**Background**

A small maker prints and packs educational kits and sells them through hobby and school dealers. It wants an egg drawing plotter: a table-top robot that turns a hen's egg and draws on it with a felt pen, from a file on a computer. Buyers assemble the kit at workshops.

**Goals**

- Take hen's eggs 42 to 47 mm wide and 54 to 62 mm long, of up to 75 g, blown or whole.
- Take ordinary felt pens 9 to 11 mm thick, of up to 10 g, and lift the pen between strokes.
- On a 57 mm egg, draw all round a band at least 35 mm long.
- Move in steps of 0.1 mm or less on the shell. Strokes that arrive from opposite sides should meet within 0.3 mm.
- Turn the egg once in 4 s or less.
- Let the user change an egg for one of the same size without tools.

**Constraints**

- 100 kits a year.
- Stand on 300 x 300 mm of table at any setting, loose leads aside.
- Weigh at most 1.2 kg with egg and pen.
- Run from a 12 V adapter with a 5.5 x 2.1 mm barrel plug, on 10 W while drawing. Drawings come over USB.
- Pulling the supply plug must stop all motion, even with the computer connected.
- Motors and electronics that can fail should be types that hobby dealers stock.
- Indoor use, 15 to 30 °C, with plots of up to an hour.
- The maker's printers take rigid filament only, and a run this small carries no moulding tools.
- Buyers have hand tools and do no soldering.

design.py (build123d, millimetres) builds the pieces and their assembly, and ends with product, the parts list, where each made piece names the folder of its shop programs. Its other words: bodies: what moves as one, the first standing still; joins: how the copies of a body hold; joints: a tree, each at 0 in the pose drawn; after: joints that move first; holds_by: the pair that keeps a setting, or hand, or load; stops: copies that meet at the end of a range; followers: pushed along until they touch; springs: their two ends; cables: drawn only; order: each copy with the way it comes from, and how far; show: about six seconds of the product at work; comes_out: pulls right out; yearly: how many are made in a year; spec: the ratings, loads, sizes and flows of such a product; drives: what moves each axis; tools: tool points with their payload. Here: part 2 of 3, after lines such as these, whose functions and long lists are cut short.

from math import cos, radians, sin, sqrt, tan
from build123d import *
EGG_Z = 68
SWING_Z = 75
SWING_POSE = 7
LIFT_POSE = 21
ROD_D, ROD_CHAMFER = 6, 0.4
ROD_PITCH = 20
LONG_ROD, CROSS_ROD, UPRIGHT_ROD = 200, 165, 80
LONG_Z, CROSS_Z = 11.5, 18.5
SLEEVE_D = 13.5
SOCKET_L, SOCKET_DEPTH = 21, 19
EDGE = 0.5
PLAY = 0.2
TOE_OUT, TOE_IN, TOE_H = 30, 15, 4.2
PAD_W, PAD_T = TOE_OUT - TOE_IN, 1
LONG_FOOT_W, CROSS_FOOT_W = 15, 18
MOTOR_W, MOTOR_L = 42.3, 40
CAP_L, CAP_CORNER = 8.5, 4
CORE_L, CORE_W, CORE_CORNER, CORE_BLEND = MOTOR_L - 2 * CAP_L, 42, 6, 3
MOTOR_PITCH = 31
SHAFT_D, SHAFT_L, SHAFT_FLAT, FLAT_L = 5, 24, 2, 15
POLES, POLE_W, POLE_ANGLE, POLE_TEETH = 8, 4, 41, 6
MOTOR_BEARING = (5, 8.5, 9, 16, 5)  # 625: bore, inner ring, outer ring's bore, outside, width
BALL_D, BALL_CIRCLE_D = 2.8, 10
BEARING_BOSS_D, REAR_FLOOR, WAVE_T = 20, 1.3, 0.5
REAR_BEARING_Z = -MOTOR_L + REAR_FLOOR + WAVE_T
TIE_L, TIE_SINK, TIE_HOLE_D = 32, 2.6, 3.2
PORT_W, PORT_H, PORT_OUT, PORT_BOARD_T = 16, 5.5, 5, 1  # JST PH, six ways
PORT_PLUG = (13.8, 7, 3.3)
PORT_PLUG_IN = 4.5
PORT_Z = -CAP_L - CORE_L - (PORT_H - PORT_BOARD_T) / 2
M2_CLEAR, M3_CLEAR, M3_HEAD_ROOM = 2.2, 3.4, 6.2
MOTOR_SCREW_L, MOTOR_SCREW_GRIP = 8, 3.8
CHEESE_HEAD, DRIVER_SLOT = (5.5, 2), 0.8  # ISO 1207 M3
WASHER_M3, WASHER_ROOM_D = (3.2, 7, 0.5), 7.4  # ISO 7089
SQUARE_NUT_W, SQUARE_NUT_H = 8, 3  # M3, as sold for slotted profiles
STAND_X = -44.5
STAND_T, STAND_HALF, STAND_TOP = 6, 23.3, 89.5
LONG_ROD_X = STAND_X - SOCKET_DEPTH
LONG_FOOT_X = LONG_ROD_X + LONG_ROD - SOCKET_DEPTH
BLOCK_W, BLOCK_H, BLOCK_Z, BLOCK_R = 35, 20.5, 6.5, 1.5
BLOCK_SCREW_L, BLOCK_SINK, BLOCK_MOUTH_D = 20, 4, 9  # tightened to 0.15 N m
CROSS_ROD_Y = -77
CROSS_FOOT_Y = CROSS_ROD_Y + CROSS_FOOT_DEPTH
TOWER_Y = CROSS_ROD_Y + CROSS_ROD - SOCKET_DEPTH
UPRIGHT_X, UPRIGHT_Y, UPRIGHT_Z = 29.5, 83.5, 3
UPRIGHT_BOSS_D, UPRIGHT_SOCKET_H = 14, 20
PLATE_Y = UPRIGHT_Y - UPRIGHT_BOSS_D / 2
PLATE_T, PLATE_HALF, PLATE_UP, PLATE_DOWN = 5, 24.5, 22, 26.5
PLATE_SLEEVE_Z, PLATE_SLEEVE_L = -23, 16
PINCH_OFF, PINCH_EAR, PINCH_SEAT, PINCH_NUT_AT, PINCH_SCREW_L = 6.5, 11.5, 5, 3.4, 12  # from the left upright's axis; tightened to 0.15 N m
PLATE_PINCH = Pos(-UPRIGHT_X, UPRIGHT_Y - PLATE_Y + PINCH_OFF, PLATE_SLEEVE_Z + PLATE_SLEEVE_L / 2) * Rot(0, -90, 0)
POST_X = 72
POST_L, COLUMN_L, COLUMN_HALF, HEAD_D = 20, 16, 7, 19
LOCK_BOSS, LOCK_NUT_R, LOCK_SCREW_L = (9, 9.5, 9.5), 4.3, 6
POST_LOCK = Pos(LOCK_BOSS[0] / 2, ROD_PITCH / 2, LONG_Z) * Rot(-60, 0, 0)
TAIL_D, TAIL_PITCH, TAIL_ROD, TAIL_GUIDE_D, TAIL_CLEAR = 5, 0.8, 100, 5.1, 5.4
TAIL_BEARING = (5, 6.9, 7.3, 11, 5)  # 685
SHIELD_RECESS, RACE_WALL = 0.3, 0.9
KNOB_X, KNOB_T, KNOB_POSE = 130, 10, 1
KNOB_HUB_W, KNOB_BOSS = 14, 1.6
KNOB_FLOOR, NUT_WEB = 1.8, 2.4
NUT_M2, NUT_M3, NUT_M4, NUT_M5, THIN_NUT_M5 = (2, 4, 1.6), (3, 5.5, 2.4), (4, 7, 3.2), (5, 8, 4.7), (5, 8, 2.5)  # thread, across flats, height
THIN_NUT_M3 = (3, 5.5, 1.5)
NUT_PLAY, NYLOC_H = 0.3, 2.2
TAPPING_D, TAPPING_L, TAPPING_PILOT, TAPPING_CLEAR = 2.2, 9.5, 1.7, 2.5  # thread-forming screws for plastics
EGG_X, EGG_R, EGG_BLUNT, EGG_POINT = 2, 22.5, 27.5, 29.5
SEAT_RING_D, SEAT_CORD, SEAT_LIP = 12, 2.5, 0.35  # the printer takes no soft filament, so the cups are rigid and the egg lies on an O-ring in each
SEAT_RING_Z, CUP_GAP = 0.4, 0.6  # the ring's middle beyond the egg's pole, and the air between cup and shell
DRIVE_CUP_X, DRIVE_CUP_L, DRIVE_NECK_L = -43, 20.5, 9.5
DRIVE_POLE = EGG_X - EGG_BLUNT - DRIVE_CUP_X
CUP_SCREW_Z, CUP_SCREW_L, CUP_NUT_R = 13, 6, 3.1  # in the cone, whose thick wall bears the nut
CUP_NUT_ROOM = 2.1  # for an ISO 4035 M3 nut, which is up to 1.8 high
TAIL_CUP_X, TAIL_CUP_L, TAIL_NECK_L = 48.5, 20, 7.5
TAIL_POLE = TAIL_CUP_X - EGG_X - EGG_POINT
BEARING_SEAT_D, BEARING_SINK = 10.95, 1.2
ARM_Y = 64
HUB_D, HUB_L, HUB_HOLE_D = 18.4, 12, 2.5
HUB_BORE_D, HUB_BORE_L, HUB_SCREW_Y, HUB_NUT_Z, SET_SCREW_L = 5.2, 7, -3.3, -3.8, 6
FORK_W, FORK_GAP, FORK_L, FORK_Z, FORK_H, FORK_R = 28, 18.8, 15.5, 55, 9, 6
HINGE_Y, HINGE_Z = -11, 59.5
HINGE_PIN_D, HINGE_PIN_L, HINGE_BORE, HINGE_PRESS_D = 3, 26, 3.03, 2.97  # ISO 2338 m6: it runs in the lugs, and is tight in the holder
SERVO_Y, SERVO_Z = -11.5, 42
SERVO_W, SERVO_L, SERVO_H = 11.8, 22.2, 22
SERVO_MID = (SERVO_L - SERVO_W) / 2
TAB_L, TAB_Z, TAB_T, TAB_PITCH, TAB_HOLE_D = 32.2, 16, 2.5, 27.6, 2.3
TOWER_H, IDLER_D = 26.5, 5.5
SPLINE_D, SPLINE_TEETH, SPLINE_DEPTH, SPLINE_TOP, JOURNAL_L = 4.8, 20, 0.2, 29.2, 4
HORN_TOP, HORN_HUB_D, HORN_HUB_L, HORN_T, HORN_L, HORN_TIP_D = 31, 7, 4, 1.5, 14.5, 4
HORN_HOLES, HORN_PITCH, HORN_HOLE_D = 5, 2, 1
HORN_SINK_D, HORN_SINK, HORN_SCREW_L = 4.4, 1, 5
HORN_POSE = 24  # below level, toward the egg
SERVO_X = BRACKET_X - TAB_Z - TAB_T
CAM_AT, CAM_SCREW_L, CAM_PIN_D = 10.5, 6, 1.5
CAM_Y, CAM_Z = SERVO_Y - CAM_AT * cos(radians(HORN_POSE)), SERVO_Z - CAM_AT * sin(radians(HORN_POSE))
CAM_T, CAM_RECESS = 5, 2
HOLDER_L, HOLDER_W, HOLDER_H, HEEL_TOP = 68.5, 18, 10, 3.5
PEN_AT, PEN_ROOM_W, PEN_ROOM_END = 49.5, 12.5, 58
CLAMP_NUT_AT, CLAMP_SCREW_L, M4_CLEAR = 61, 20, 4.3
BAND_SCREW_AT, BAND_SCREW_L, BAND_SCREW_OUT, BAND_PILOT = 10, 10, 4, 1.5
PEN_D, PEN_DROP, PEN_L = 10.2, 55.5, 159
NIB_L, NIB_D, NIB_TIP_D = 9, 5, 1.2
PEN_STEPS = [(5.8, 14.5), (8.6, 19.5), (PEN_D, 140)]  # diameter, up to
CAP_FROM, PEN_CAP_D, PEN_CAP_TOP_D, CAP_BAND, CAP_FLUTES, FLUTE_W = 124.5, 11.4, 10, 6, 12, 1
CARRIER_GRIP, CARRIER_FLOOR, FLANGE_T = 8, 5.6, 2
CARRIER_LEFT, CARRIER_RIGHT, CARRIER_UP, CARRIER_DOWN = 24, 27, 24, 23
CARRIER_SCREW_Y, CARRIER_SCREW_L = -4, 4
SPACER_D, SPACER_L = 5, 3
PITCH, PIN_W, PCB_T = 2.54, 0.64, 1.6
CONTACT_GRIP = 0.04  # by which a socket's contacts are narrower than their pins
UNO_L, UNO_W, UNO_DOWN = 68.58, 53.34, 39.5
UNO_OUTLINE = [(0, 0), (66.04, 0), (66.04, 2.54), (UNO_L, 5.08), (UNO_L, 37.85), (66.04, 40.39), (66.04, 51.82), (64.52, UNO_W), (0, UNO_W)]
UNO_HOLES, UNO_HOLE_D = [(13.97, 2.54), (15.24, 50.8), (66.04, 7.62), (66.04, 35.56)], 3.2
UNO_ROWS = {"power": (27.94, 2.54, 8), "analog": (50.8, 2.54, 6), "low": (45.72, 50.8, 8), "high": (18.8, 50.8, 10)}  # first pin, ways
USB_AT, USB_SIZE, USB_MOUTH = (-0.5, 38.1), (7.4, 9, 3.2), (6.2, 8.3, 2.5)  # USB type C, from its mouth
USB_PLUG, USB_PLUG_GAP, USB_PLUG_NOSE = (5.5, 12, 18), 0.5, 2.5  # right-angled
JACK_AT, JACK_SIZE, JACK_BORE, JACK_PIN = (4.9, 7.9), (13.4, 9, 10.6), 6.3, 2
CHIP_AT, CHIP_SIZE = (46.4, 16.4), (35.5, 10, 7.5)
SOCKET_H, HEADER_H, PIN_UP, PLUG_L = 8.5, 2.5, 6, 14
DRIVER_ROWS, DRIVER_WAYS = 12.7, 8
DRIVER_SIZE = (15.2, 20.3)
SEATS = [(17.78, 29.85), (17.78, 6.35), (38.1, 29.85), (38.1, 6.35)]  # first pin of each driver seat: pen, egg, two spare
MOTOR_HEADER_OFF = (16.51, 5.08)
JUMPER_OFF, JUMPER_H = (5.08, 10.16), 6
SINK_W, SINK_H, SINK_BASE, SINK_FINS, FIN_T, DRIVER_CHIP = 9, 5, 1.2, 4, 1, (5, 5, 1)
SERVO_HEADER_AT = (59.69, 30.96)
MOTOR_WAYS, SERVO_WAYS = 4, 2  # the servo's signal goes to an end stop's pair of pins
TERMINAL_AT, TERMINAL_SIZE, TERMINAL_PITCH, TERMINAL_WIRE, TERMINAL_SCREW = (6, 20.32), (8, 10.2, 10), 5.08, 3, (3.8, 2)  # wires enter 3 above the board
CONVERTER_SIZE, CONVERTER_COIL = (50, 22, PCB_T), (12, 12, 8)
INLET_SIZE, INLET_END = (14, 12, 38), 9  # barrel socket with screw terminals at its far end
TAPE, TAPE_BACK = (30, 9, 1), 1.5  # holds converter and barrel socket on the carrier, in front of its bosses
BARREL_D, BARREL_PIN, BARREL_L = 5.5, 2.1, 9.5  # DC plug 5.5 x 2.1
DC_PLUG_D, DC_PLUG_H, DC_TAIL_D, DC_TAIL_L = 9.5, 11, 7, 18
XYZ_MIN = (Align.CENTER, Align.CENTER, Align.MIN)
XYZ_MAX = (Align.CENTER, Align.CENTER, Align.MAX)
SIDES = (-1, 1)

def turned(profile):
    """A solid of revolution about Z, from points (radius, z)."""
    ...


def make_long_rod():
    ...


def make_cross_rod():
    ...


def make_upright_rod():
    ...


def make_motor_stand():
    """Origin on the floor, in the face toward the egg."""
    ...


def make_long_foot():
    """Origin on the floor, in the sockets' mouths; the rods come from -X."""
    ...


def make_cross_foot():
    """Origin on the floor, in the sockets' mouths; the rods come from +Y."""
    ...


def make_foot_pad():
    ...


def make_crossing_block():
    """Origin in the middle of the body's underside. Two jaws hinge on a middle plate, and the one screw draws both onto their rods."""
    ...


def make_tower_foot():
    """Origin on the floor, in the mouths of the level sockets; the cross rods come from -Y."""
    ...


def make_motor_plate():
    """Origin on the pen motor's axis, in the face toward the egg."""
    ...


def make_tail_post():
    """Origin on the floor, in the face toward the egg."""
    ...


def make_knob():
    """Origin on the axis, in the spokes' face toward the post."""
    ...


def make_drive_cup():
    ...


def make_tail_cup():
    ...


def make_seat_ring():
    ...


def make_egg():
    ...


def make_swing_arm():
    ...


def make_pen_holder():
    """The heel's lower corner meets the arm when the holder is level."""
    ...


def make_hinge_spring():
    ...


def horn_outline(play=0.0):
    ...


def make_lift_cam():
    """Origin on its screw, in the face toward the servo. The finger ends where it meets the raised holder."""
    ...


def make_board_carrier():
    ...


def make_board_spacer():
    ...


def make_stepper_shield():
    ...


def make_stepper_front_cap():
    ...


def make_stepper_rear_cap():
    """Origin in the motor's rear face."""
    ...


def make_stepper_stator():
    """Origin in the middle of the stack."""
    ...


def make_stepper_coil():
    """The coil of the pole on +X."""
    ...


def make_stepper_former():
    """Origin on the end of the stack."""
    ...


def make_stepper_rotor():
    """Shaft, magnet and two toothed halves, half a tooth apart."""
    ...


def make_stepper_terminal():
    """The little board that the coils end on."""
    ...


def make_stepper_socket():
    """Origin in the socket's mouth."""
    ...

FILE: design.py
def make_motor_plug():
    with BuildPart() as plug:
        with Locations((0, PORT_PLUG_IN, 0)):
            Box(*PORT_PLUG, align=(Align.CENTER, Align.MAX, Align.CENTER))
    return plug.part


def make_ring(inside, outside, height):
    with BuildPart() as ring:
        Cylinder(outside / 2, height, align=XYZ_MIN)
        Hole(inside / 2)
    return ring.part


def make_outer_ring(bearing):
    """With balls and shields, which lie a little under the faces."""
    _, _, inside, outside, width = bearing
    r0, r1, r2 = inside / 2, outside / 2 - RACE_WALL, outside / 2
    return turned([(r1, 0), (r2, 0), (r2, width), (r1, width), (r1, width - SHIELD_RECESS), (r0, width - SHIELD_RECESS), (r0, SHIELD_RECESS), (r1, SHIELD_RECESS)])


def make_stepper_inner_ring():
    with BuildPart() as ring:
        add(make_ring(*MOTOR_BEARING[:2], MOTOR_BEARING[4]))
        with Locations((0, 0, MOTOR_BEARING[4] / 2)):
            Torus(BALL_CIRCLE_D / 2, BALL_D / 2 + 0.02, mode=Mode.SUBTRACT)
    return ring.part


def make_stepper_outer_ring():
    with BuildPart() as ring:
        add(make_outer_ring(MOTOR_BEARING))
        with Locations((0, 0, MOTOR_BEARING[4] / 2)):
            Torus(BALL_CIRCLE_D / 2, BALL_D / 2)
    return ring.part


# ---------------------------------------------------------------- bought: servo and pen


def spline_outline():
    with BuildSketch() as face:
        Polygon(*[Vector(SPLINE_D / 2 - SPLINE_DEPTH * (k % 2), 0).rotate(Axis.Z, k * 180 / SPLINE_TEETH) for k in range(2 * SPLINE_TEETH)], align=None)
    return face.sketch


def make_servo_case():
    with BuildPart() as case:
        with Locations((0, SERVO_MID)):
            Box(SERVO_W, SERVO_L, SERVO_H, align=XYZ_MIN)
        with Locations((0, SERVO_MID, TAB_Z)):
            Box(SERVO_W, TAB_L, TAB_T, align=XYZ_MIN)
            with GridLocations(0, TAB_PITCH, 1, 2):
                Hole(TAB_HOLE_D / 2, TAB_T)
        with BuildSketch(Plane.XY.offset(SERVO_H)):
            Circle(SERVO_W / 2 - PLAY)
            with Locations((0, SERVO_W / 2)):
                Circle(IDLER_D / 2)
        extrude(amount=TOWER_H - SERVO_H)
        with Locations((0, 0, TOWER_H)):
            Hole(SPLINE_D / 2 + SPLINE_DEPTH / 4, JOURNAL_L)
    return case.part


def make_servo_output():
    with BuildPart() as output:
        with Locations((0, 0, TOWER_H)):
            Cylinder(SPLINE_D / 2, JOURNAL_L, align=XYZ_MAX)
        with BuildSketch(Plane.XY.offset(TOWER_H)):
            add(spline_outline())
        extrude(amount=SPLINE_TOP - TOWER_H)
        with Locations((0, 0, SPLINE_TOP)):
            Hole(NUT_M2[0] / 2, HORN_SCREW_L)
    return output.part


def make_servo_horn():
    with BuildPart() as horn:
        with BuildSketch(Plane.XY.offset(HORN_TOP)):
            add(horn_outline())
            with Locations([(HORN_L - k * HORN_PITCH, 0) for k in range(HORN_HOLES)]):
                Circle(HORN_HOLE_D / 2, mode=Mode.SUBTRACT)
            with Locations((CAM_AT, 0)):  # opened for the cam's screw at assembly
                Circle(M2_CLEAR / 2, mode=Mode.SUBTRACT)
        extrude(amount=-HORN_T)
        with Locations((0, 0, HORN_TOP)):
            Cylinder(HORN_HUB_D / 2, HORN_HUB_L, align=XYZ_MAX)
        with BuildSketch(Plane.XY.offset(SPLINE_TOP)):
            add(spline_outline(), rotation=-HORN_POSE)
        extrude(amount=-HORN_HUB_L, mode=Mode.SUBTRACT)
        with Locations((0, 0, HORN_TOP)):
            CounterBoreHole(M2_CLEAR / 2, HORN_SINK_D / 2, HORN_SINK)
    return horn.part


def make_pen_nib():
    return turned([(0, 0), (NIB_TIP_D / 4, 0), (NIB_TIP_D / 2, EDGE), (NIB_D / 2, NIB_L), (0, NIB_L)])


def make_pen_barrel():
    with BuildPart() as barrel:
        low = NIB_L
        for d, high in PEN_STEPS:
            with Locations((0, 0, low)):
                Cylinder(d / 2, high - low, align=XYZ_MIN)
            low = high
        with Locations((0, 0, CAP_FROM)):
            add(make_ring(PEN_STEPS[1][0], PEN_CAP_D, PEN_L), mode=Mode.SUBTRACT)
    return barrel.part


def make_pen_cap():
    with BuildPart() as cap:
        add(turned([(0, PEN_STEPS[-1][1]), (PEN_STEPS[1][0] / 2, PEN_STEPS[-1][1]), (PEN_STEPS[1][0] / 2, CAP_FROM), (PEN_CAP_D / 2, CAP_FROM),
                    (PEN_CAP_D / 2, CAP_FROM + CAP_BAND), (PEN_CAP_TOP_D / 2, PEN_L), (0, PEN_L)]))
        with BuildSketch(Plane.XY.offset(CAP_FROM + CAP_BAND)):
            with PolarLocations(PEN_STEPS[1][0] / 2 + PLAY, CAP_FLUTES):
                Rectangle(2 * FLUTE_W, FLUTE_W, align=(Align.MIN, Align.CENTER))
        extrude(amount=PEN_L, mode=Mode.SUBTRACT)
    return cap.part


# ---------------------------------------------------------------- bought: electronics (first pin at the origin, rows along Y)


def pin_places(ways, rows=1, apart=PITCH):
    return [(i * apart, k * PITCH) for i in range(rows) for k in range(ways)]


def strip(ways, height, rows=1):
    with BuildPart() as body:
        with Locations((-PITCH / 2, -PITCH / 2)):
            Box(rows * PITCH, ways * PITCH, height, align=Align.MIN)
    return body.part


def make_socket(ways, height=SOCKET_H):
    with BuildPart() as socket:
        add(strip(ways, height))
        with Locations((0, 0, height)), Locations(pin_places(ways)):
            Box(PIN_W - CONTACT_GRIP, PIN_W - CONTACT_GRIP, PIN_UP + EDGE, align=XYZ_MAX, mode=Mode.SUBTRACT)
    return socket.part


def make_header(ways, rows=1):
    with BuildPart() as header:
        add(strip(ways, HEADER_H, rows))
        with Locations(pin_places(ways, rows)):
            Box(PIN_W, PIN_W, HEADER_H + PIN_UP, align=XYZ_MIN)
    return header.part


def make_plug(ways, length=PLUG_L):
    with BuildPart() as plug:
        add(strip(ways, length))
        with Locations(pin_places(ways)):
            Box(PIN_W - CONTACT_GRIP, PIN_W - CONTACT_GRIP, PIN_UP, align=XYZ_MIN, mode=Mode.SUBTRACT)
    return plug.part


def make_controller_board():
    with BuildPart() as board:
        with BuildSketch():
            Polygon(*UNO_OUTLINE, align=None)
            with Locations(UNO_HOLES):
                Circle(UNO_HOLE_D / 2, mode=Mode.SUBTRACT)
        extrude(amount=PCB_T)
    return board.part


def make_controller_chip():
    with BuildPart() as chip:
        Box(*CHIP_SIZE, align=XYZ_MIN)
        chamfer(chip.edges().group_by(Axis.Z)[-1], EDGE)
    return chip.part


def make_usb_socket():
    """Origin in the middle of its mouth, which faces -X."""
    with BuildPart() as socket:
        Box(*USB_SIZE, align=(Align.MIN, Align.CENTER, Align.CENTER))
        with BuildSketch(Plane.YZ):
            SlotOverall(USB_MOUTH[1] - CONTACT_GRIP, USB_MOUTH[2] - CONTACT_GRIP)
        extrude(amount=USB_MOUTH[0], mode=Mode.SUBTRACT)
    return socket.part


def make_usb_plug():
    """Origin in its socket's mouth; the lead leaves toward +Z, under the shield's edge."""
    with BuildPart() as plug:
        with Locations((-USB_PLUG_GAP, 0, -USB_PLUG_NOSE)):
            Box(*USB_PLUG, align=(Align.MAX, Align.CENTER, Align.MIN))
        fillet(plug.edges().filter_by(Axis.Z), USB_PLUG[0] / 4)
        with BuildSketch(Plane.YZ.offset(-USB_PLUG_GAP)):
            SlotOverall(*USB_MOUTH[1:])
        extrude(amount=USB_PLUG_GAP + USB_MOUTH[0])
    return plug.part


def make_power_jack():
    with BuildPart() as jack:
        Box(*JACK_SIZE, align=XYZ_MIN)
        with BuildSketch(Plane.YZ.offset(-JACK_SIZE[0] / 2)):
            with Locations((0, JACK_BORE)):
                Circle(JACK_BORE / 2)
                Circle(JACK_PIN / 2, mode=Mode.SUBTRACT)
        extrude(amount=JACK_SIZE[1], mode=Mode.SUBTRACT)
    return jack.part


def make_stepper_driver():
    """Pololu 16-pin module; origin on top of its first socket."""
    middle = (DRIVER_ROWS / 2, (DRIVER_WAYS - 1) * PITCH / 2)
    with BuildPart() as driver:
        with Locations((0, 0), (DRIVER_ROWS, 0)):
            add(strip(DRIVER_WAYS, HEADER_H))
        with Locations(pin_places(DRIVER_WAYS, 2, DRIVER_ROWS)):
            Box(PIN_W, PIN_W, PIN_UP, align=XYZ_MAX)
        with Locations((*middle, HEADER_H)):
            Box(*DRIVER_SIZE, PCB_T, align=XYZ_MIN)
        with Locations((*middle, HEADER_H + PCB_T)):
            Box(*DRIVER_CHIP, align=XYZ_MIN)
    return driver.part


def make_heat_sink():
    with BuildPart() as sink:
        Box(SINK_W, SINK_W, SINK_BASE, align=XYZ_MIN)
        with GridLocations(0, (SINK_W - FIN_T) / (SINK_FINS - 1), 1, SINK_FINS):
            Box(SINK_W, FIN_T, SINK_H, align=XYZ_MIN)
    return sink.part


def make_supply_terminal():
    with BuildPart() as block:
        Box(*TERMINAL_SIZE, align=XYZ_MIN)
        with Locations((0, 0, TERMINAL_SIZE[2])), GridLocations(0, TERMINAL_PITCH, 1, 2):
            Hole(TERMINAL_SCREW[0] / 2, TERMINAL_SCREW[1])
    return block.part


def make_converter():
    """12 V comes in at +X, and 5 V leaves at -X."""
    with BuildPart() as converter:
        Box(*CONVERTER_SIZE, align=XYZ_MIN)
        with Locations([(side * (CONVERTER_SIZE[0] - TERMINAL_SIZE[0]) / 2, 0, PCB_T) for side in SIDES]):
            add(make_supply_terminal())
        with Locations((0, 0, PCB_T)):
            Box(*CONVERTER_COIL, align=XYZ_MIN)
    return converter.part


def make_mounting_tape():
    with BuildPart() as tape:
        Box(*TAPE, align=XYZ_MIN)
    return tape.part


def make_supply_socket():
    """Origin in the end with its terminals."""
    with BuildPart() as socket:
        Box(*INLET_SIZE, align=XYZ_MIN)
        with BuildSketch(Plane.XY.offset(INLET_SIZE[2])):
            Circle((BARREL_D - CONTACT_GRIP) / 2)
            Circle(BARREL_PIN / 2, mode=Mode.SUBTRACT)
        extrude(amount=-BARREL_L, mode=Mode.SUBTRACT)
    return socket.part


def make_supply_plug():
    """Origin in its socket's mouth; the lead leaves its moulded tail toward -Y."""
    with BuildPart() as plug:
        Cylinder(DC_PLUG_D / 2, DC_PLUG_H, align=XYZ_MIN)
        with BuildSketch(Plane.XZ):
            with Locations((0, DC_PLUG_H / 2)):
                Circle(DC_TAIL_D / 2)
        extrude(amount=DC_TAIL_L)
        with BuildSketch():
            Circle(BARREL_D / 2)
            Circle(BARREL_PIN / 2, mode=Mode.SUBTRACT)
        extrude(amount=-BARREL_L)
    return plug.part


# ---------------------------------------------------------------- bought: fasteners


def shank(d, length):
    """Profile points of a screw's shank, from its tip up to z = 0."""
    return [(0, -length), (0.38 * d, -length), (d / 2, 0.12 * d - length), (d / 2, 0)]


def cross_recess(d, top):
    with BuildPart() as recess:
        with Locations((0, 0, top)), PolarLocations(0, 2, angular_range=180):
            Box(d, d / 4, d / 2, align=XYZ_MAX)
    return recess.part


def make_pan_screw(length, d=3):
    head_d, head_h = {2: (4, 1.6), 3: (5.6, 2.4)}[d]
    with BuildPart() as screw:
        add(turned([*shank(d, length), (head_d / 2, 0), (head_d / 2, head_h), (0, head_h)]))
        fillet(screw.edges().sort_by(Axis.Z)[-1], head_h / 2)
        add(cross_recess(d, head_h), mode=Mode.SUBTRACT)
    return screw.part


def make_stand_screw():
    head_d, head_h = CHEESE_HEAD
    with BuildPart() as screw:
        add(turned([*shank(NUT_M3[0], MOTOR_SCREW_L), (head_d / 2, 0), (head_d / 2, head_h), (0, head_h)]))
        fillet(screw.edges().sort_by(Axis.Z)[-1], EDGE)
        with Locations((0, 0, head_h)):
            Box(DRIVER_SLOT, head_d, DRIVER_SLOT, align=XYZ_MAX, mode=Mode.SUBTRACT)
    return screw.part


def pointed_shank(d, length):
    return [(0, -length), (0.1 * d, -length), (d / 2, 0.8 * d - length)]


def make_tapping_screw(length):
    head_d, head_h = 4.2, 1.8
    with BuildPart() as screw:
        add(turned([*pointed_shank(TAPPING_D, length), (TAPPING_D / 2, 0), (head_d / 2, 0), (head_d / 2, head_h), (0, head_h)]))
        fillet(screw.edges().sort_by(Axis.Z)[-1], head_h / 2)
        add(cross_recess(TAPPING_D, head_h), mode=Mode.SUBTRACT)
    return screw.part


def make_band_screw():
    d = 2
    with BuildPart() as screw:
        add(turned([*pointed_shank(d, BAND_SCREW_L), (d / 2, -d / 2), (d, 0), (0, 0)]))
        add(cross_recess(d, 0), mode=Mode.SUBTRACT)
    return screw.part


def make_set_screw(length):
    d = NUT_M3[0]
    with BuildPart() as screw:
        add(turned([*shank(d, length), (0, 0)]))
        with BuildSketch():
            RegularPolygon(d / 4, 6, major_radius=False)
        extrude(amount=-d / 2, mode=Mode.SUBTRACT)
    return screw.part


def make_hinge_pin():
    with BuildPart() as pin:
        Cylinder(HINGE_PIN_D / 2, HINGE_PIN_L, align=XYZ_MIN)
        chamfer(pin.edges().filter_by(GeomType.CIRCLE), HINGE_PIN_D / 10)
    return pin.part


def make_square_nut():
    with BuildPart() as nut:
        Box(SQUARE_NUT_W, SQUARE_NUT_W, SQUARE_NUT_H, align=XYZ_MAX)
        Hole(NUT_M3[0] / 2)
    return nut.part


def hexagon(flats, height):
    corner = flats / sqrt(3)
    drop = (corner - flats / 2) * 0.8
    with BuildPart() as prism:
        with BuildSketch():
            RegularPolygon(flats / 2, 6, major_radius=False)
        extrude(amount=height)
        add(turned([(0, 0), (flats / 2 - 0.01, 0), (corner + 0.01, drop), (corner + 0.01, height - drop), (flats / 2 - 0.01, height), (0, height)]), mode=Mode.INTERSECT)
    return prism.part


def make_nut(d, flats, height):
    with BuildPart() as nut:
        add(hexagon(flats, height))
        Hole(d / 2)
    return nut.part


def make_cam_nut():
    d, flats, height = NUT_M2
    with BuildPart() as nut:
        add(hexagon(flats, height))
        with Locations((0, 0, height)):
            Cone(0.475 * flats, 0.4 * flats, NYLOC_H - height, align=XYZ_MIN)
        Hole(d / 2)
    return nut.part


def make_clamp_screw():
    with BuildPart() as screw:
        add(hexagon(NUT_M4[1], 2.8))
        add(turned([*shank(4, CLAMP_SCREW_L), (0, 0)]))
    return screw.part


def make_tail_rod():
    return turned([*shank(TAIL_D, TAIL_ROD), (0, 0)])


# ---------------------------------------------------------------- places

ALONG_X = Plane.YZ.location  # a piece's Z along +X, its Y up
AGAINST_X = ALONG_X * Rot(0, 180, 0)
AGAINST_Y = Plane.XZ.location  # a piece's Z along -Y, its Y up
ALONG_Y = AGAINST_Y * Rot(0, 180, 0)


def on_egg_axis(x, way=ALONG_X):
    return Pos(x, 0, EGG_Z) * way


EGG_SEAT = on_egg_axis(STAND_X - STAND_T)
PEN_SEAT = Pos(0, PLATE_Y + PLATE_T, SWING_Z) * AGAINST_Y
EGG_MOTOR, PEN_MOTOR = MOTORS = (EGG_SEAT * Rot(0, 0, 90), PEN_SEAT * Rot(0, 0, -90))  # the plugs face the corner between them
ROTORS = (EGG_SEAT, PEN_SEAT * Rot(0, 0, -SWING_POSE))
PORT = Pos(0, -MOTOR_W / 2 - PORT_OUT, PORT_Z)
MOTOR_CORNERS = [(i * MOTOR_PITCH / 2, k * MOTOR_PITCH / 2) for i in SIDES for k in SIDES]
BEARING_SEATS = (-MOTOR_BEARING[4], REAR_BEARING_Z)
TAIL_ROD_END = KNOB_X + KNOB_T - KNOB_FLOOR
DRIVE_CUP, TAIL_CUP = on_egg_axis(DRIVE_CUP_X), on_egg_axis(TAIL_CUP_X, AGAINST_X)
CUP_SCREW = DRIVE_CUP * Pos(0, 0, CUP_SCREW_Z) * Rot(90, 0, 0)
TAIL_NUT_X = TAIL_CUP_X - BEARING_SINK
TAIL_BEARING_X = TAIL_NUT_X - TAIL_BEARING[4]
KNOB = on_egg_axis(KNOB_X) * Rot(0, 0, KNOB_POSE)
PLATE, POST = Pos(0, PLATE_Y, SWING_Z), Pos(POST_X, 0, 0)
PINCH, LOCK = PLATE * PLATE_PINCH, POST * POST_LOCK
WASHER_SEATS = (Pos(0, 0, BLOCK_Z + BLOCK_H - BLOCK_SINK), PINCH * Pos(0, 0, PINCH_SEAT))
TOE_MID = (TOE_IN + TOE_OUT) / 2
PADS = {**{f"{foot}-1": [Pos(x, side * TOE_MID) for side in SIDES] for foot, x in
           (("Motor stand", STAND_X - SOCKET_L / 2), ("Long foot", LONG_FOOT_X + SOCKET_L / 2), ("Tail post", POST_X + COLUMN_L / 2))},
        **{f"{foot}-1": [Pos(side * TOE_MID, y) for side in SIDES] for foot, y in
           (("Cross foot", CROSS_FOOT_Y - CROSS_FOOT_W / 2), ("Tower foot", UPRIGHT_Y + (UPRIGHT_BOSS_D - PAD_W) / 2))}}
ARM = Pos(0, ARM_Y, SWING_Z) * Rot(0, SWING_POSE, 0)
SERVO = ARM * Pos(SERVO_X, SERVO_Y, SERVO_Z) * ALONG_X * Rot(0, 0, 180)
CAM = ARM * Pos(SERVO_X + HORN_TOP - HORN_T, CAM_Y, CAM_Z) * ALONG_X
HOLDER = ARM * Pos(0, HINGE_Y, HINGE_Z) * Rot(-LIFT_POSE, 0, 0)
PEN = HOLDER * Pos(0, -PEN_AT, -PEN_DROP)
SPRING = HOLDER * Pos(-FORK_GAP / 2, 0, 0) * ALONG_X
CARRIER = Pos(0, PLATE_Y + PLATE_T + MOTOR_L, SWING_Z)
UNO = CARRIER * Plane((-UNO_W / 2, CARRIER_FLOOR + FLANGE_T + SPACER_L, -UNO_DOWN), x_dir=(0, 0, 1), z_dir=(0, 1, 0)).location
ON_UNO = UNO * Pos(0, 0, PCB_T)
SHIELD = ON_UNO * Pos(0, 0, SOCKET_H + HEADER_H)
ON_SHIELD = SHIELD * Pos(0, 0, PCB_T)
DRIVERS = [ON_SHIELD * Pos(*seat) for seat in SEATS]
MOTOR_HEADERS = [seat * Pos(*MOTOR_HEADER_OFF) for seat in DRIVERS[:2]]
SERVO_HEADER = ON_SHIELD * Pos(*SERVO_HEADER_AT)
SHIELD_TERMINAL = ON_SHIELD * Pos(*TERMINAL_AT)
CONVERTER = CARRIER * Pos(0, TAPE_BACK - CONVERTER_SIZE[1] / 2, CARRIER_UP + TAPE[2])
INLET = CARRIER * Pos(INLET_END, TAPE_BACK - INLET_SIZE[0] / 2, -CARRIER_DOWN - TAPE[2] - INLET_SIZE[1] / 2) * AGAINST_X
TAPE_SEATS = [CARRIER * Pos(x, TAPE_BACK - TAPE[1] / 2, z) for x, z in ((0, CARRIER_UP), (INLET_END - 1 - TAPE[0] / 2, -CARRIER_DOWN - TAPE[2]))]
DC_PLUG = INLET * Pos(0, 0, INLET_SIZE[2]) * Rot(0, 0, -90)  # its tail points to the back
USB = ON_UNO * Pos(*USB_AT, USB_SIZE[2] / 2)


def uno_row(name):
    return Pos(*UNO_ROWS[name][:2]) * Rot(0, 0, -90)


if __name__ == "__main__":
    long_rod, cross_rod, upright_rod, spacer = make_long_rod(), make_cross_rod(), make_upright_rod(), make_board_spacer()
    front_cap, rear_cap, stator, rotor = make_stepper_front_cap(), make_stepper_rear_cap(), make_stepper_stator(), make_stepper_rotor()
    coil, former, terminal, port, motor_plug = make_stepper_coil(), make_stepper_former(), make_stepper_terminal(), make_stepper_socket(), make_motor_plug()
    inner_ring, outer_ring = make_stepper_inner_ring(), make_stepper_outer_ring()

    wave_washer = make_ring(MOTOR_BEARING[3] - 4 * RACE_WALL, MOTOR_BEARING[3] - PLAY, WAVE_T)
    tie_screw, motor_screw, tapping_screw = make_pan_screw(TIE_L), make_pan_screw(MOTOR_SCREW_L), make_tapping_screw(TAPPING_L)
    nut_m3, nut_m5, square_nut, washer = make_nut(*NUT_M3), make_nut(*NUT_M5), make_square_nut(), make_ring(*WASHER_M3)
    foot_pad, seat_ring, stand_screw, tape = make_foot_pad(), make_seat_ring(), make_stand_screw(), make_mounting_tape()
    socket_8, header_8, motor_header, shield_plug = make_socket(8), make_header(8), make_header(MOTOR_WAYS), make_plug(MOTOR_WAYS)
    driver, heat_sink, jumper_header, jumper = make_stepper_driver(), make_heat_sink(), make_header(3, 2), make_plug(2, JUMPER_H + EDGE)
    pins_down = Rot(0, 180, 0)

    assembly = Compound(children=[
        Pos(STAND_X, 0, 0) * make_motor_stand(),  # Motor stand-1
        *[Pos(LONG_ROD_X, side * ROD_PITCH / 2, LONG_Z) * ALONG_X * long_rod for side in SIDES],  # Long rod
        Pos(LONG_FOOT_X, 0, 0) * make_long_foot(),  # Long foot-1
        Pos(0, 0, BLOCK_Z) * make_crossing_block(),  # Crossing block-1
        WASHER_SEATS[0] * Pos(0, 0, WASHER_M3[2]) * make_pan_screw(BLOCK_SCREW_L),  # Block screw-1
        *[Pos(side * ROD_PITCH / 2, CROSS_ROD_Y, CROSS_Z) * ALONG_Y * cross_rod for side in SIDES],  # Cross rod
        Pos(0, CROSS_FOOT_Y, 0) * make_cross_foot(),  # Cross foot-1
        Pos(0, TOWER_Y, 0) * make_tower_foot(),  # Tower foot-1
        *[Pos(side * UPRIGHT_X, UPRIGHT_Y, UPRIGHT_Z) * upright_rod for side in SIDES],  # Upright rod
        PLATE * make_motor_plate(),  # Motor plate-1
        WASHER_SEATS[1] * Pos(0, 0, WASHER_M3[2]) * make_pan_screw(PINCH_SCREW_L),  # Pinch screw-1
        *[seat * washer for seat in WASHER_SEATS],  # Washer
        *[seat * square_nut for seat in (Pos(0, 0, BLOCK_Z), PINCH * Pos(0, 0, -PINCH_NUT_AT))],  # Square nut
        *[place * foot_pad for pair in PADS.values() for place in pair],  # Foot pad

        *[motor * front_cap for motor in MOTORS],  # Stepper front cap
        *[motor * Pos(0, 0, -MOTOR_L / 2) * stator for motor in MOTORS],  # Stepper stator
        *[motor * Pos(0, 0, -MOTOR_L) * rear_cap for motor in MOTORS],  # Stepper rear cap
        *[motor * Pos(0, 0, -MOTOR_L / 2) * Rot(0, 0, k * 360 / POLES) * coil for motor in MOTORS for k in range(POLES)],  # Stepper coil
        *[motor * Pos(0, 0, -MOTOR_L / 2) * Rot(turn, 0, 0) * Pos(0, 0, CORE_L / 2) * former for motor in MOTORS for turn in (0, 180)],  # Stepper coil former
        *[place * rotor for place in ROTORS],  # Stepper rotor
        *[motor * Pos(0, 0, z) * inner_ring for motor in MOTORS for z in BEARING_SEATS],  # Stepper inner ring
        *[motor * Pos(0, 0, z) * outer_ring for motor in MOTORS for z in BEARING_SEATS],  # Stepper outer ring
        *[motor * Pos(0, 0, REAR_FLOOR - MOTOR_L) * wave_washer for motor in MOTORS],  # Stepper wave washer
        *[motor * Pos(*corner, TIE_SINK - MOTOR_L) * Rot(180, 0, 0) * tie_screw for motor in MOTORS for corner in MOTOR_CORNERS],  # Stepper tie screw
        *[motor * terminal for motor in MOTORS],  # Stepper terminal board
        *[motor * PORT * port for motor in MOTORS],  # Stepper socket
        *[motor * PORT * motor_plug for motor in MOTORS],  # Motor plug
        *[EGG_SEAT * Pos(*corner, MOTOR_SCREW_GRIP) * stand_screw for corner in MOTOR_CORNERS[::3]],  # Stand screw
        *[PEN_SEAT * Pos(*corner, MOTOR_SCREW_GRIP) * motor_screw for corner in MOTOR_CORNERS[::3]],  # Motor screw

        DRIVE_CUP * make_drive_cup(),  # Drive cup-1
        CUP_SCREW * Pos(0, 0, SHAFT_FLAT + CUP_SCREW_L) * make_set_screw(CUP_SCREW_L),  # Cup screw-1
        CUP_SCREW * Pos(0, 0, CUP_NUT_R + CUP_NUT_ROOM - THIN_NUT_M3[2]) * Rot(0, 0, 30) * make_nut(*THIN_NUT_M3),  # Cup nut-1
        *[cup * Pos(0, 0, pole + SEAT_RING_Z) * seat_ring for cup, pole in ((DRIVE_CUP, DRIVE_POLE), (TAIL_CUP, TAIL_POLE))],  # Seat ring
        on_egg_axis(EGG_X) * make_egg(),  # Egg-1
        TAIL_CUP * make_tail_cup(),  # Tail cup-1
        on_egg_axis(TAIL_BEARING_X) * make_outer_ring(TAIL_BEARING),  # Tail bearing outer ring-1
        on_egg_axis(TAIL_BEARING_X) * make_ring(*TAIL_BEARING[:2], TAIL_BEARING[4]),  # Tail bearing inner ring-1
        on_egg_axis(TAIL_BEARING_X - THIN_NUT_M5[2]) * make_nut(*THIN_NUT_M5),  # Thin nut-1
        on_egg_axis(TAIL_NUT_X) * nut_m5,  # Tail nut-1
        on_egg_axis(POST_X + NUT_WEB + NUT_PLAY) * nut_m5,  # Tail nut-2
        KNOB * Pos(0, 0, -KNOB_BOSS - NUT_M5[2]) * nut_m5,  # Tail nut-3
        KNOB * Pos(0, 0, NUT_WEB) * nut_m5,  # Tail nut-4
        on_egg_axis(TAIL_ROD_END) * make_tail_rod(),  # Tail screw-1
        POST * make_tail_post(),  # Tail post-1
        LOCK * Pos(0, 0, LOCK_NUT_R + NUT_PLAY) * nut_m3,  # Lock nut-1
        LOCK * Pos(0, 0, ROD_D / 2 + LOCK_SCREW_L) * make_set_screw(LOCK_SCREW_L),  # Lock screw-1
        KNOB * make_knob(),  # Knob-1

        ARM * make_swing_arm(),  # Swing arm-1
        ARM * Pos(0, HUB_SCREW_Y, -SHAFT_FLAT - SET_SCREW_L) * Rot(180, 0, 0) * make_set_screw(SET_SCREW_L),  # Hub screw-1
        ARM * Pos(0, HUB_SCREW_Y, HUB_NUT_Z - NUT_M3[2] - NUT_PLAY) * Rot(0, 0, 30) * nut_m3,  # Hub nut-1
        SERVO * make_servo_case(),  # Servo case-1
        SERVO * make_servo_output(),  # Servo output-1
        SERVO * Rot(0, 0, HORN_POSE) * make_servo_horn(),  # Servo horn-1
        *[SERVO * Pos(0, SERVO_MID + side * TAB_PITCH / 2, TAB_Z) * Rot(180, 0, 0) * tapping_screw for side in SIDES],  # Servo screw
        CAM * make_lift_cam(),  # Lift cam-1
        CAM * Pos(0, 0, CAM_T - CAM_RECESS) * make_pan_screw(CAM_SCREW_L, 2),  # Cam screw-1
        CAM * Rot(180, 0, 0) * make_cam_nut(),  # Cam nut-1
        SERVO * Pos(0, 0, HORN_TOP - HORN_SINK) * make_pan_screw(HORN_SCREW_L, 2),  # Horn screw-1
        HOLDER * Pos(-FORK_W / 2, 0, 0) * ALONG_X * make_hinge_pin(),  # Hinge pin-1
        SPRING * make_hinge_spring(),  # Hinge spring-1
        HOLDER * make_pen_holder(),  # Pen holder-1
        HOLDER * Pos(HOLDER_W / 2 + BAND_SCREW_OUT, -BAND_SCREW_AT, 0) * ALONG_X * make_band_screw(),  # Band screw-1
        HOLDER * Pos(0, -CLAMP_NUT_AT - NUT_PLAY, 0) * AGAINST_Y * Rot(0, 0, 30) * make_nut(*NUT_M4),  # Clamp nut-1
        HOLDER * Pos(0, -PEN_AT - PEN_D / 2 - CLAMP_SCREW_L, 0) * AGAINST_Y * make_clamp_screw(),  # Clamp screw-1
        PEN * make_pen_barrel(),  # Pen barrel-1
        PEN * make_pen_nib(),  # Pen nib-1
        PEN * make_pen_cap(),  # Pen cap-1

        CARRIER * make_board_carrier(),  # Board carrier-1
        CARRIER * Pos(MOTOR_W / 2 + CARRIER_SCREW_L, CARRIER_SCREW_Y, 0) * ALONG_X * make_set_screw(CARRIER_SCREW_L),  # Carrier screw-1
        CARRIER * Pos(MOTOR_W / 2 + NUT_PLAY, CARRIER_SCREW_Y, 0) * ALONG_X * Rot(0, 0, 30) * nut_m3,  # Carrier nut-1
        *[UNO * Pos(*hole, -SPACER_L) * spacer for hole in UNO_HOLES],  # Board spacer
        *[ON_UNO * Pos(*hole) * tapping_screw for hole in UNO_HOLES],  # Board screw
        UNO * make_controller_board(),  # Controller board-1
        ON_UNO * Pos(*CHIP_AT) * make_controller_chip(),  # Controller chip-1
        USB * make_usb_socket(),  # Controller USB socket-1
        USB * make_usb_plug(),  # USB plug-1
        ON_UNO * Pos(*JACK_AT) * make_power_jack(),  # Controller jack-1
        ON_UNO * uno_row("analog") * make_socket(6),  # Controller socket 6-1
        *[ON_UNO * uno_row(row) * socket_8 for row in ("power", "low")],  # Controller socket 8
        ON_UNO * uno_row("high") * make_socket(10),  # Controller socket 10-1
        SHIELD * make_stepper_shield(),  # Stepper shield-1
        SHIELD * uno_row("analog") * pins_down * make_header(6),  # Stacking header 6-1
        *[SHIELD * uno_row(row) * pins_down * header_8 for row in ("power", "low")],  # Stacking header 8
        SHIELD * uno_row("high") * pins_down * make_header(10),  # Stacking header 10-1
        *[seat * Pos(x, 0) * socket_8 for seat in DRIVERS for x in (0, DRIVER_ROWS)],  # Driver socket
        *[seat * Pos(*JUMPER_OFF) * jumper_header for seat in DRIVERS[:2]],  # Jumper header
        *[seat * Pos(*JUMPER_OFF) * Pos(0, k * PITCH, HEADER_H) * Rot(0, 0, -90) * jumper for seat in DRIVERS[:2] for k in range(3)],  # Jumper
        *[seat * Pos(0, 0, SOCKET_H) * driver for seat in DRIVERS[:2]],  # Stepper driver
        *[seat * Pos(DRIVER_ROWS / 2, (DRIVER_WAYS - 1) * PITCH / 2, SOCKET_H + HEADER_H + PCB_T + DRIVER_CHIP[2]) * heat_sink for seat in DRIVERS[:2]],  # Heat sink
        *[place * motor_header for place in MOTOR_HEADERS],  # Motor header
        *[place * Pos(0, 0, HEADER_H) * shield_plug for place in MOTOR_HEADERS],  # Shield plug
        SERVO_HEADER * make_header(SERVO_WAYS),  # Servo header-1
        SERVO_HEADER * Pos(0, 0, HEADER_H) * make_plug(SERVO_WAYS),  # Servo plug-1
        SHIELD_TERMINAL * make_supply_terminal(),  # Supply terminal-1
        *[seat * tape for seat in TAPE_SEATS],  # Mounting tape
        CONVERTER * make_converter(),  # Converter-1
        INLET * make_supply_socket(),  # Supply socket-1
        DC_PLUG * make_supply_plug(),  # Supply plug-1
    ])


# ---------------------------------------------------------------- product

ORANGE, CUP_ORANGE, BLACK = "#ff7800 plastic", "#ea6408 plastic", "black plastic"
STEPPER = "NEMA 17 stepper motor 42 x 40, 1.8 deg, 1.5 A, 0.4 N m"
MICRO_SERVO = "SG90 micro servo 5 V, 0.18 N m"
CONTROLLER = "Arduino Uno R3 compatible controller with USB-C, 7 to 12 V"
CNC_SHIELD = "CNC shield V3 for the Arduino Uno, 12 to 36 V"
FELT_PEN = "felt pen 10 x 159"


def point(place, *at):
    return [round(v, 3) for v in (place * Pos(*at)).position]


def way(place, *along):
    return [round(v, 6) for v in (place * Pos(*along)).position - place.position]


def copies(name, first, last=None):
    return [f"{name}-{k}" for k in range(first, (last or first) + 1)]


def printed(folder, finish=ORANGE):
    return {"folder": folder, "material": "PETG", "finish": finish}


def m3_thread(male, length):
    return [{"male": male, "d": 3, "pitch": 0.5, "from": [0, 0, 0], "to": [0, 0, -length]}]


def part_of(unit, material, finish, grams, **more):
    return {"bought": unit, "material": material, "finish": finish, "grams": grams, **more}


def motor_case(n):
    """The standing parts of the nth stepper."""
    counts = {"front cap": 1, "stator": 1, "rear cap": 1, "coil": POLES, "coil former": 2, "outer ring": 2, "wave washer": 1, "tie screw": 4, "terminal board": 1, "socket": 1}
    return [c for part, count in counts.items() for c in copies(f"Stepper {part}", (n - 1) * count + 1, n * count)]


def motor_rotor(n):
    return [f"Stepper rotor-{n}", *copies("Stepper inner ring", 2 * n - 1, 2 * n)]


def put(names, source=None, travel=30):
    step = {"put": [names] if isinstance(names, str) else names}
    return {**step, "from": source, "travel": travel} if source else step


def group(name, *steps):
    return {"group": name, "steps": list(steps)}


RIGHT, LEFT, BACK, FRONT, ABOVE, BELOW = [1, 0, 0], [-1, 0, 0], [0, 1, 0], [0, -1, 0], [0, 0, 1], [0, 0, -1]
ARM_RIGHT, ARM_LEFT = way(ARM, 1, 0, 0), way(ARM, -1, 0, 0)
UNO_PARTS = ["Controller board-1", "Controller chip-1", "Controller USB socket-1", "Controller jack-1", "Controller socket 6-1", *copies("Controller socket 8", 1, 2), "Controller socket 10-1"]
STACKING = ["Stacking header 6-1", *copies("Stacking header 8", 1, 2), "Stacking header 10-1"]
SOLDERED = [*copies("Driver socket", 1, 8), *copies("Jumper header", 1, 2), *copies("Motor header", 1, 2), "Servo header-1", "Supply terminal-1"]
TAPED = ["Converter-1", "Supply socket-1"]
PLUGGED = [*copies("Jumper", 1, 6), *copies("Stepper driver", 1, 2), *copies("Heat sink", 1, 2), *copies("Shield plug", 1, 2), "Servo plug-1", "Supply plug-1", "USB plug-1"]
PADS_OF = {foot: copies("Foot pad", 2 * n + 1, 2 * n + 2) for n, foot in enumerate(PADS)}
PEN_PARTS = ["Pen barrel-1", "Pen nib-1", "Pen cap-1"]
TAIL_BACK = POST_X - TAIL_NUT_X - NUT_M5[2]
POST_BACK = LONG_FOOT_X - POST_X - POST_L
REACH_IN, REACH_OUT = ARM_Y - HUB_L - EGG_R, -CROSS_FOOT_Y - BLOCK_W / 2
HEAD_DOWN, HEAD_UP = SWING_Z - PLATE_DOWN - CROSS_Z - SLEEVE_D / 2, UPRIGHT_Z + UPRIGHT_ROD - SWING_Z - PLATE_SLEEVE_Z


def padded(foot):
    return [put(foot), put(PADS_OF[foot], BELOW, 5)]


def shield_end(header, pin):
    """Where a wire runs into a plug on the shield."""
    return ["pen head", point(header, 0, pin * PITCH, HEADER_H + PLUG_L), FRONT]


def converter_end(end, side):
    """Where a wire runs into the converter's terminals."""
    return ["pen head", point(CONVERTER, end * CONVERTER_SIZE[0] / 2, -side * TERMINAL_PITCH / 2, PCB_T + TERMINAL_WIRE), LEFT if end > 0 else RIGHT]


def motor_end(body, motor, across=0):
    """Where a wire leaves a motor's plug."""
    return [body, point(motor * PORT, across, PORT_PLUG_IN - PORT_PLUG[1], 0), way(motor, 0, -1, 0)]


def route(body, points, shift=(0, 0, 0)):
    return [[body, [a + b for a, b in zip(p, shift)]] for p in points]


def twisted(points, strand, radius=1, steps=36, turn=75):
    """One of four wires that are twisted round a line through the points."""
    line = Edge.make_spline([Vector(p) for p in points])
    places = [Plane(line @ (k / steps), x_dir=(line % (k / steps)).cross(Vector(0, 0, 1)), z_dir=line % (k / steps)).location for k in range(steps + 1)]
    return [point(place * Rot(0, 0, 90 * strand + turn * k), radius, 0, 0) for k, place in enumerate(places)]


# Supply: 12 V 2 A from a plug-in adapter, which is left out; 0.89 A at the most is drawn. Its lead ends in a barrel plug, whose socket feeds, by two pairs of wires,
# the shield's terminals for both drivers, and the servo's converter.
# The shield doesn't join its 12 V to the controller, so that USB feeds only the logic, and pulling the barrel plug cuts all three drives.
# Logic: 5 V 0.06 A over USB, to the processor and the drivers' logic only.
# Servo rail: 5 V from the converter module on the carrier; the servo takes 0.25 A moving and 0.65 A stalled.
# Pen stepper: driver A1 (D2 step, D5 direction), set to 1 A peak, by the black four-core lead. Egg stepper: driver A2 (D4, D7), set to 1 A peak, by four twisted wires.
# In both leads the driver's 1B, 1A, 2A and 2B go to ways 1, 4, 3 and 6 of the motor's plug.
# Servo: D11, on the shield's Z end-stop pins, by the orange wire; the red and brown ones end in ferrules in the converter's terminals. There are no brakes, encoders or sensors; the reset button stops the controller, which disables both drivers (D8).
# Data: a USB lead with a right-angled type C plug, which stays clear of the table at the head's lowest setting; it goes on to the computer
EGG_LEAD = [(-85, 42, 63), (-98, 58, 48), (-120, 76, 28), (-139, 97, 16), (-128, 104, 19), (-104, 83, 37), (-86, 76, 51),  # slack for the settings
            (-70, 96, 56), (-56, 134, 58), (-42, 168, 63), (-27, 179, 68)]
EGG_WIRES = ("#181818", "#1fa882", "#d83a55", "#3560d8")
PEN_LEAD = [(-43, 126, 70), (-38, 160, 56), (-18, 185, 57), (7, 186, 67), (15, 176, 70)]
SERVO_LOOP = [(-30, -7.5, 51), (-32, 0, 44)]  # slack for the swing
SERVO_LEAD = [(-45, 84, 98), (-44, 124, 58), (-36, 160, 74), (-22, 170, 88), (-10, 171, 96), (3, 173, 96)]
SERVO_FEED = [SERVO_LEAD[0], (-42, 104, 104)]
SERVO_WIRES = ("#f0a838", "#e04828", "#7a4028")
SERVO_ENDS = (shield_end(SERVO_HEADER, 0), converter_end(-1, 1), converter_end(-1, -1))
SHIELD_FEED = [(17, 117, 40), (13, 121, 31), (2, 130, 27), (-5, 143, 27)]
CONVERTER_FEED = [(22, 111, 46), (31, 107, 58), (32, 107, 88), (33, 110, 99)]
FEED_WIRES = ("black", "#d83a55")
USB_LEAD = [(4, 168, 30), (-12, 180, 20), (-34, 188, 6), (-56, 196, 2), (-76, 206, 2)]
SUPPLY_LEAD = [(-42, 168, 34), (-58, 173, 12), (-82, 170, 1), (-106, 143, 1), (-114, 117, 1), (-124, 98, 1),
               (-152, 56, 1), (-161, 22, 1), (-156, -2, 1), (-160, -13, 1), (-168, -20, 1)]
# For this egg the pen is clamped higher, the head lowered until the swing follows the shell's curve, and the nib centred over the egg's axis.
SETTINGS = {"pen": 25, "height": -16, "reach": -2, "block": 3}
PEN_UP = 8  # servo: the nib stands 6 over the shell
SPIRAL = [(-42, 13.2, 0), (-21, 13.5, 90), (0, 14, 180), (21, 13.9, 270), (42, 13.5, 360)]  # swing from upright, servo, egg

product = {
    "name": "Egg plotter",
    "yearly": 100,
    "pieces": {
        "Motor stand": printed("motor_stand"),
        "Long foot": printed("long_foot"),
        "Cross foot": printed("cross_foot"),
        "Crossing block": printed("crossing_block"),
        "Tower foot": printed("tower_foot"),
        "Motor plate": printed("motor_plate"),
        "Tail post": printed("tail_post"),
        "Knob": printed("knob"),
        "Swing arm": printed("swing_arm"),
        "Pen holder": printed("pen_holder"),
        "Lift cam": printed("lift_cam"),
        "Board carrier": printed("board_carrier"),
        "Board spacer": printed("board_spacer"),
        "Drive cup": printed("drive_cup", CUP_ORANGE),
        "Tail cup": printed("tail_cup", CUP_ORANGE),
        "Long rod": {"folder": "long_rod", "material": "aluminium 6061-T6", "finish": "aluminium"},
        "Cross rod": {"folder": "cross_rod", "material": "aluminium 6061-T6", "finish": "aluminium"},
        "Upright rod": {"folder": "upright_rod", "material": "aluminium 6061-T6", "finish": "aluminium"},
        "Hinge spring": {"folder": "hinge_spring", "material": "stainless steel 304", "finish": "stainless steel"},
        "Stepper shield": part_of(CNC_SHIELD, "FR4", "#8c1420 plastic", 11),
        "Stepper front cap": part_of(STEPPER, "aluminium A380", "aluminium", 24,
                                     threads=[{"male": False, "d": 3, "pitch": 0.5, "from": [x, y, 0], "to": [x, y, -CAP_L]} for x, y in MOTOR_CORNERS]),
        "Stepper rear cap": part_of(STEPPER, "aluminium A380", "aluminium", 22),
        "Stepper stator": part_of(STEPPER, "electrical steel M400-50A", "black paint", 100),
        "Stepper coil": part_of(STEPPER, "copper", "copper", 3.5),
        "Stepper coil former": part_of(STEPPER, "PA6", "white plastic", 0.6),
        "Stepper rotor": part_of(STEPPER, "steel C45", "steel", 55),
        "Stepper inner ring": part_of(STEPPER, "bearing steel 100Cr6", "steel", 1.4),
        "Stepper outer ring": part_of(STEPPER, "bearing steel 100Cr6", "blackened steel", 3.4),
        "Stepper wave washer": part_of(STEPPER, "spring steel", "blackened steel", 0.2),
        "Stepper tie screw": part_of(STEPPER, "bolt steel 23MnB4", "zinc steel", 1.8, threads=m3_thread(True, TIE_L)),
        "Stepper terminal board": part_of(STEPPER, "FR4", "green plastic", 0.4),
        "Stepper socket": part_of(STEPPER, "PA6", "white plastic", 0.4),
        "Motor plug": part_of("JST PH plug, 6 ways, 2 A", "PA6", "white plastic", 0.4),
        "Motor screw": {"bought": f"ISO7045 M3x{MOTOR_SCREW_L}"},
        "Block screw": {"bought": f"ISO7045 M3x{BLOCK_SCREW_L}"},
        "Stand screw": part_of(f"slotted cheese-head screw M3 x {MOTOR_SCREW_L}, ISO 1207", "bolt steel 23MnB4", "zinc steel", 0.7, threads=m3_thread(True, MOTOR_SCREW_L)),
        "Pinch screw": {"bought": f"ISO7045 M3x{PINCH_SCREW_L}"},
        "Washer": {"bought": "ISO7089 M3"},
        "Square nut": part_of("square nut M3, 8 x 8 x 3", "mild steel S235", "zinc steel", 1.3, threads=m3_thread(False, SQUARE_NUT_H)),
        "Foot pad": part_of("self-adhesive pad 15 x 15 x 1", "silicone", "#c89070 plastic", 0.25),
        "Cup screw": {"bought": f"ISO4026 M3x{CUP_SCREW_L}"},
        "Cup nut": {"bought": "ISO4035 M3"},
        "Seat ring": {"bought": f"ORING {SEAT_RING_D}x{SEAT_CORD}", "material": "silicone", "finish": "#d85020 plastic"},  # 50 Shore A
        "Egg": part_of("hen's egg 45 x 57", "eggshell", "#e2e2ec plastic", 60, prop=True),
        "Tail bearing outer ring": {"bought": "BEARING 685"},
        "Tail bearing inner ring": {"bought": "BEARING 685"},
        "Thin nut": {"bought": "ISO4035 M5"},
        "Tail nut": {"bought": "ISO4032 M5"},
        "Tail screw": {"bought": f"ROD M5x{TAIL_ROD}"},  # property class 8.8, for a hand that leans on the knob
        "Hub screw": {"bought": f"ISO4026 M3x{SET_SCREW_L}"},
        "Servo case": part_of(MICRO_SERVO, "PC", "#1c2070 plastic", 8.4),
        "Servo output": part_of(MICRO_SERVO, "acetal (POM)", "white plastic", 0.4,
                                threads=[{"male": False, "d": 2, "pitch": 0.4, "from": [0, 0, SPLINE_TOP], "to": [0, 0, SPLINE_TOP - HORN_SCREW_L]}]),
        "Servo horn": part_of(MICRO_SERVO, "PA6", "white plastic", 0.2),
        "Servo screw": {"bought": f"TAPPING {TAPPING_D}x{TAPPING_L}", "finish": "zinc steel"},
        "Cam screw": {"bought": f"ISO7045 M2x{CAM_SCREW_L}"},
        "Cam nut": {"bought": "ISO10511 M2"},
        "Horn screw": {"bought": f"ISO7045 M2x{HORN_SCREW_L}", "finish": "blackened steel"},
        "Lock screw": part_of(f"set screw M3 x {LOCK_SCREW_L} with nylon tip", "bolt steel 23MnB4", "blackened steel", 0.2, threads=m3_thread(True, LOCK_SCREW_L)),
        "Lock nut": {"bought": "ISO4032 M3"},
        "Hinge pin": {"bought": f"ISO2338 {HINGE_PIN_D}x{HINGE_PIN_L}"},
        "Band screw": {"bought": f"WOOD 2x{BAND_SCREW_L}", "finish": "zinc steel"},
        "Clamp nut": {"bought": "ISO4032 M4"},
        "Clamp screw": {"bought": f"ISO4017 M4x{CLAMP_SCREW_L}"},
        "Pen barrel": part_of(FELT_PEN, "PP", "white plastic", 7),
        "Pen nib": part_of(FELT_PEN, "felt", "#6e1428 plastic", 0.1),
        "Pen cap": part_of(FELT_PEN, "PP", "#a01824 plastic", 1.5),
        "Carrier screw": {"bought": f"ISO4026 M3x{CARRIER_SCREW_L}"},
        "Board screw": {"bought": f"TAPPING {TAPPING_D}x{TAPPING_L}", "finish": "zinc steel"},
        "Carrier nut": {"bought": "ISO4032 M3"},
        "Hub nut": {"bought": "ISO4032 M3"},
        "Controller board": part_of(CONTROLLER, "FR4", "#c8cce0 plastic", 14),
        "Controller chip": part_of(CONTROLLER, "PBT-GF30", BLACK, 4),
        "Controller USB socket": part_of(CONTROLLER, "brass C260", "nickel", 0.7),
        "USB plug": part_of("right-angled USB-C plug of a data lead, 5 V", "PVC", BLACK, 3),
        "Controller jack": part_of(CONTROLLER, "PBT-GF30", BLACK, 1.5),
        **{f"Controller socket {n}": part_of(CONTROLLER, "PBT-GF30", BLACK, n / 12) for n in (6, 8, 10)},
        **{f"Stacking header {n}": part_of(CNC_SHIELD, "PBT-GF30", BLACK, n / 16) for n in (6, 8, 10)},
        "Driver socket": part_of(CNC_SHIELD, "PBT-GF30", "#c4b830 plastic", 0.7),
        "Jumper header": part_of(CNC_SHIELD, "PBT-GF30", BLACK, 0.4),
        "Jumper": part_of("jumper 2.54 mm", "PBT-GF30", BLACK, 0.1),
        "Stepper driver": part_of("A4988 driver module, 8 to 35 V, 2 A", "FR4", "#8c1420 plastic", 2.5),
        "Heat sink": part_of("self-adhesive heat sink 9 x 9 x 5", "aluminium 6063-T6", "aluminium", 0.7),
        "Motor header": part_of(CNC_SHIELD, "PBT-GF30", BLACK, 0.3),
        "Shield plug": part_of("crimp plug 1 x 4, 2.54 mm, 3 A", "PBT-GF30", BLACK, 0.6),
        "Servo header": part_of(CNC_SHIELD, "PBT-GF30", BLACK, 0.1),
        "Servo plug": part_of("crimp plug 1 x 2, 2.54 mm, 3 A", "PBT-GF30", BLACK, 0.3),
        "Supply terminal": part_of(CNC_SHIELD, "PBT-GF30", "green plastic", 2),
        "Mounting tape": part_of("double-sided PVC foam tape 30 x 9 x 1", "PVC", "white plastic", 0.1),
        "Converter": part_of("step-down converter module 12 V to 5 V, 2 A, with screw terminals", "FR4", "green plastic", 12),
        "Supply socket": part_of("DC barrel socket 5.5 x 2.1 with screw terminals, 12 V 2.5 A", "PBT-GF30", BLACK, 6),
        "Supply plug": part_of("right-angled DC barrel plug 5.5 x 2.1 of a 12 V 2 A adapter", "PVC", BLACK, 4),
    },
    "bodies": {
        "base": ["Motor stand-1"],
        "spindle": [*motor_rotor(1), "Drive cup-1", "Cup screw-1", "Cup nut-1", "Seat ring-1", "Egg-1"],  # the egg turns with the ring by friction, under the tail screw's 8 N
        "post": ["Tail post-1", "Tail nut-2", "Lock nut-1", "Lock screw-1", *PADS_OF["Tail post-1"]],
        "tail screw": ["Tail screw-1", "Tail nut-1", "Tail nut-3", "Tail nut-4", "Thin nut-1", "Tail bearing inner ring-1", "Knob-1"],
        "tail cup": ["Tail cup-1", "Seat ring-2", "Tail bearing outer ring-1"],
        "block": ["Crossing block-1", "Block screw-1", "Washer-1", "Square nut-1"],
        "cross frame": [*copies("Cross rod", 1, 2), "Cross foot-1", "Tower foot-1", *copies("Upright rod", 1, 2), *PADS_OF["Cross foot-1"], *PADS_OF["Tower foot-1"]],
        "pen head": ["Motor plate-1", "Pinch screw-1", "Washer-2", "Square nut-2", *motor_case(2), "Motor plug-2", *copies("Motor screw", 1, 2),
                     "Board carrier-1", "Carrier screw-1", "Carrier nut-1", *copies("Board spacer", 1, 4),
                     *copies("Board screw", 1, 4), *UNO_PARTS, "Stepper shield-1", *STACKING, *SOLDERED, *PLUGGED,
                     *TAPED, *copies("Mounting tape", 1, 2)],
        "arm": [*motor_rotor(2), "Swing arm-1", "Hub screw-1", "Hub nut-1", "Servo case-1", *copies("Servo screw", 1, 2)],
        "cam": ["Servo output-1", "Servo horn-1", "Horn screw-1", "Lift cam-1", "Cam screw-1", "Cam nut-1"],
        "holder": ["Pen holder-1", "Hinge pin-1", "Hinge spring-1", "Band screw-1", "Clamp nut-1", "Clamp screw-1"],
        "pen": PEN_PARTS,
    },
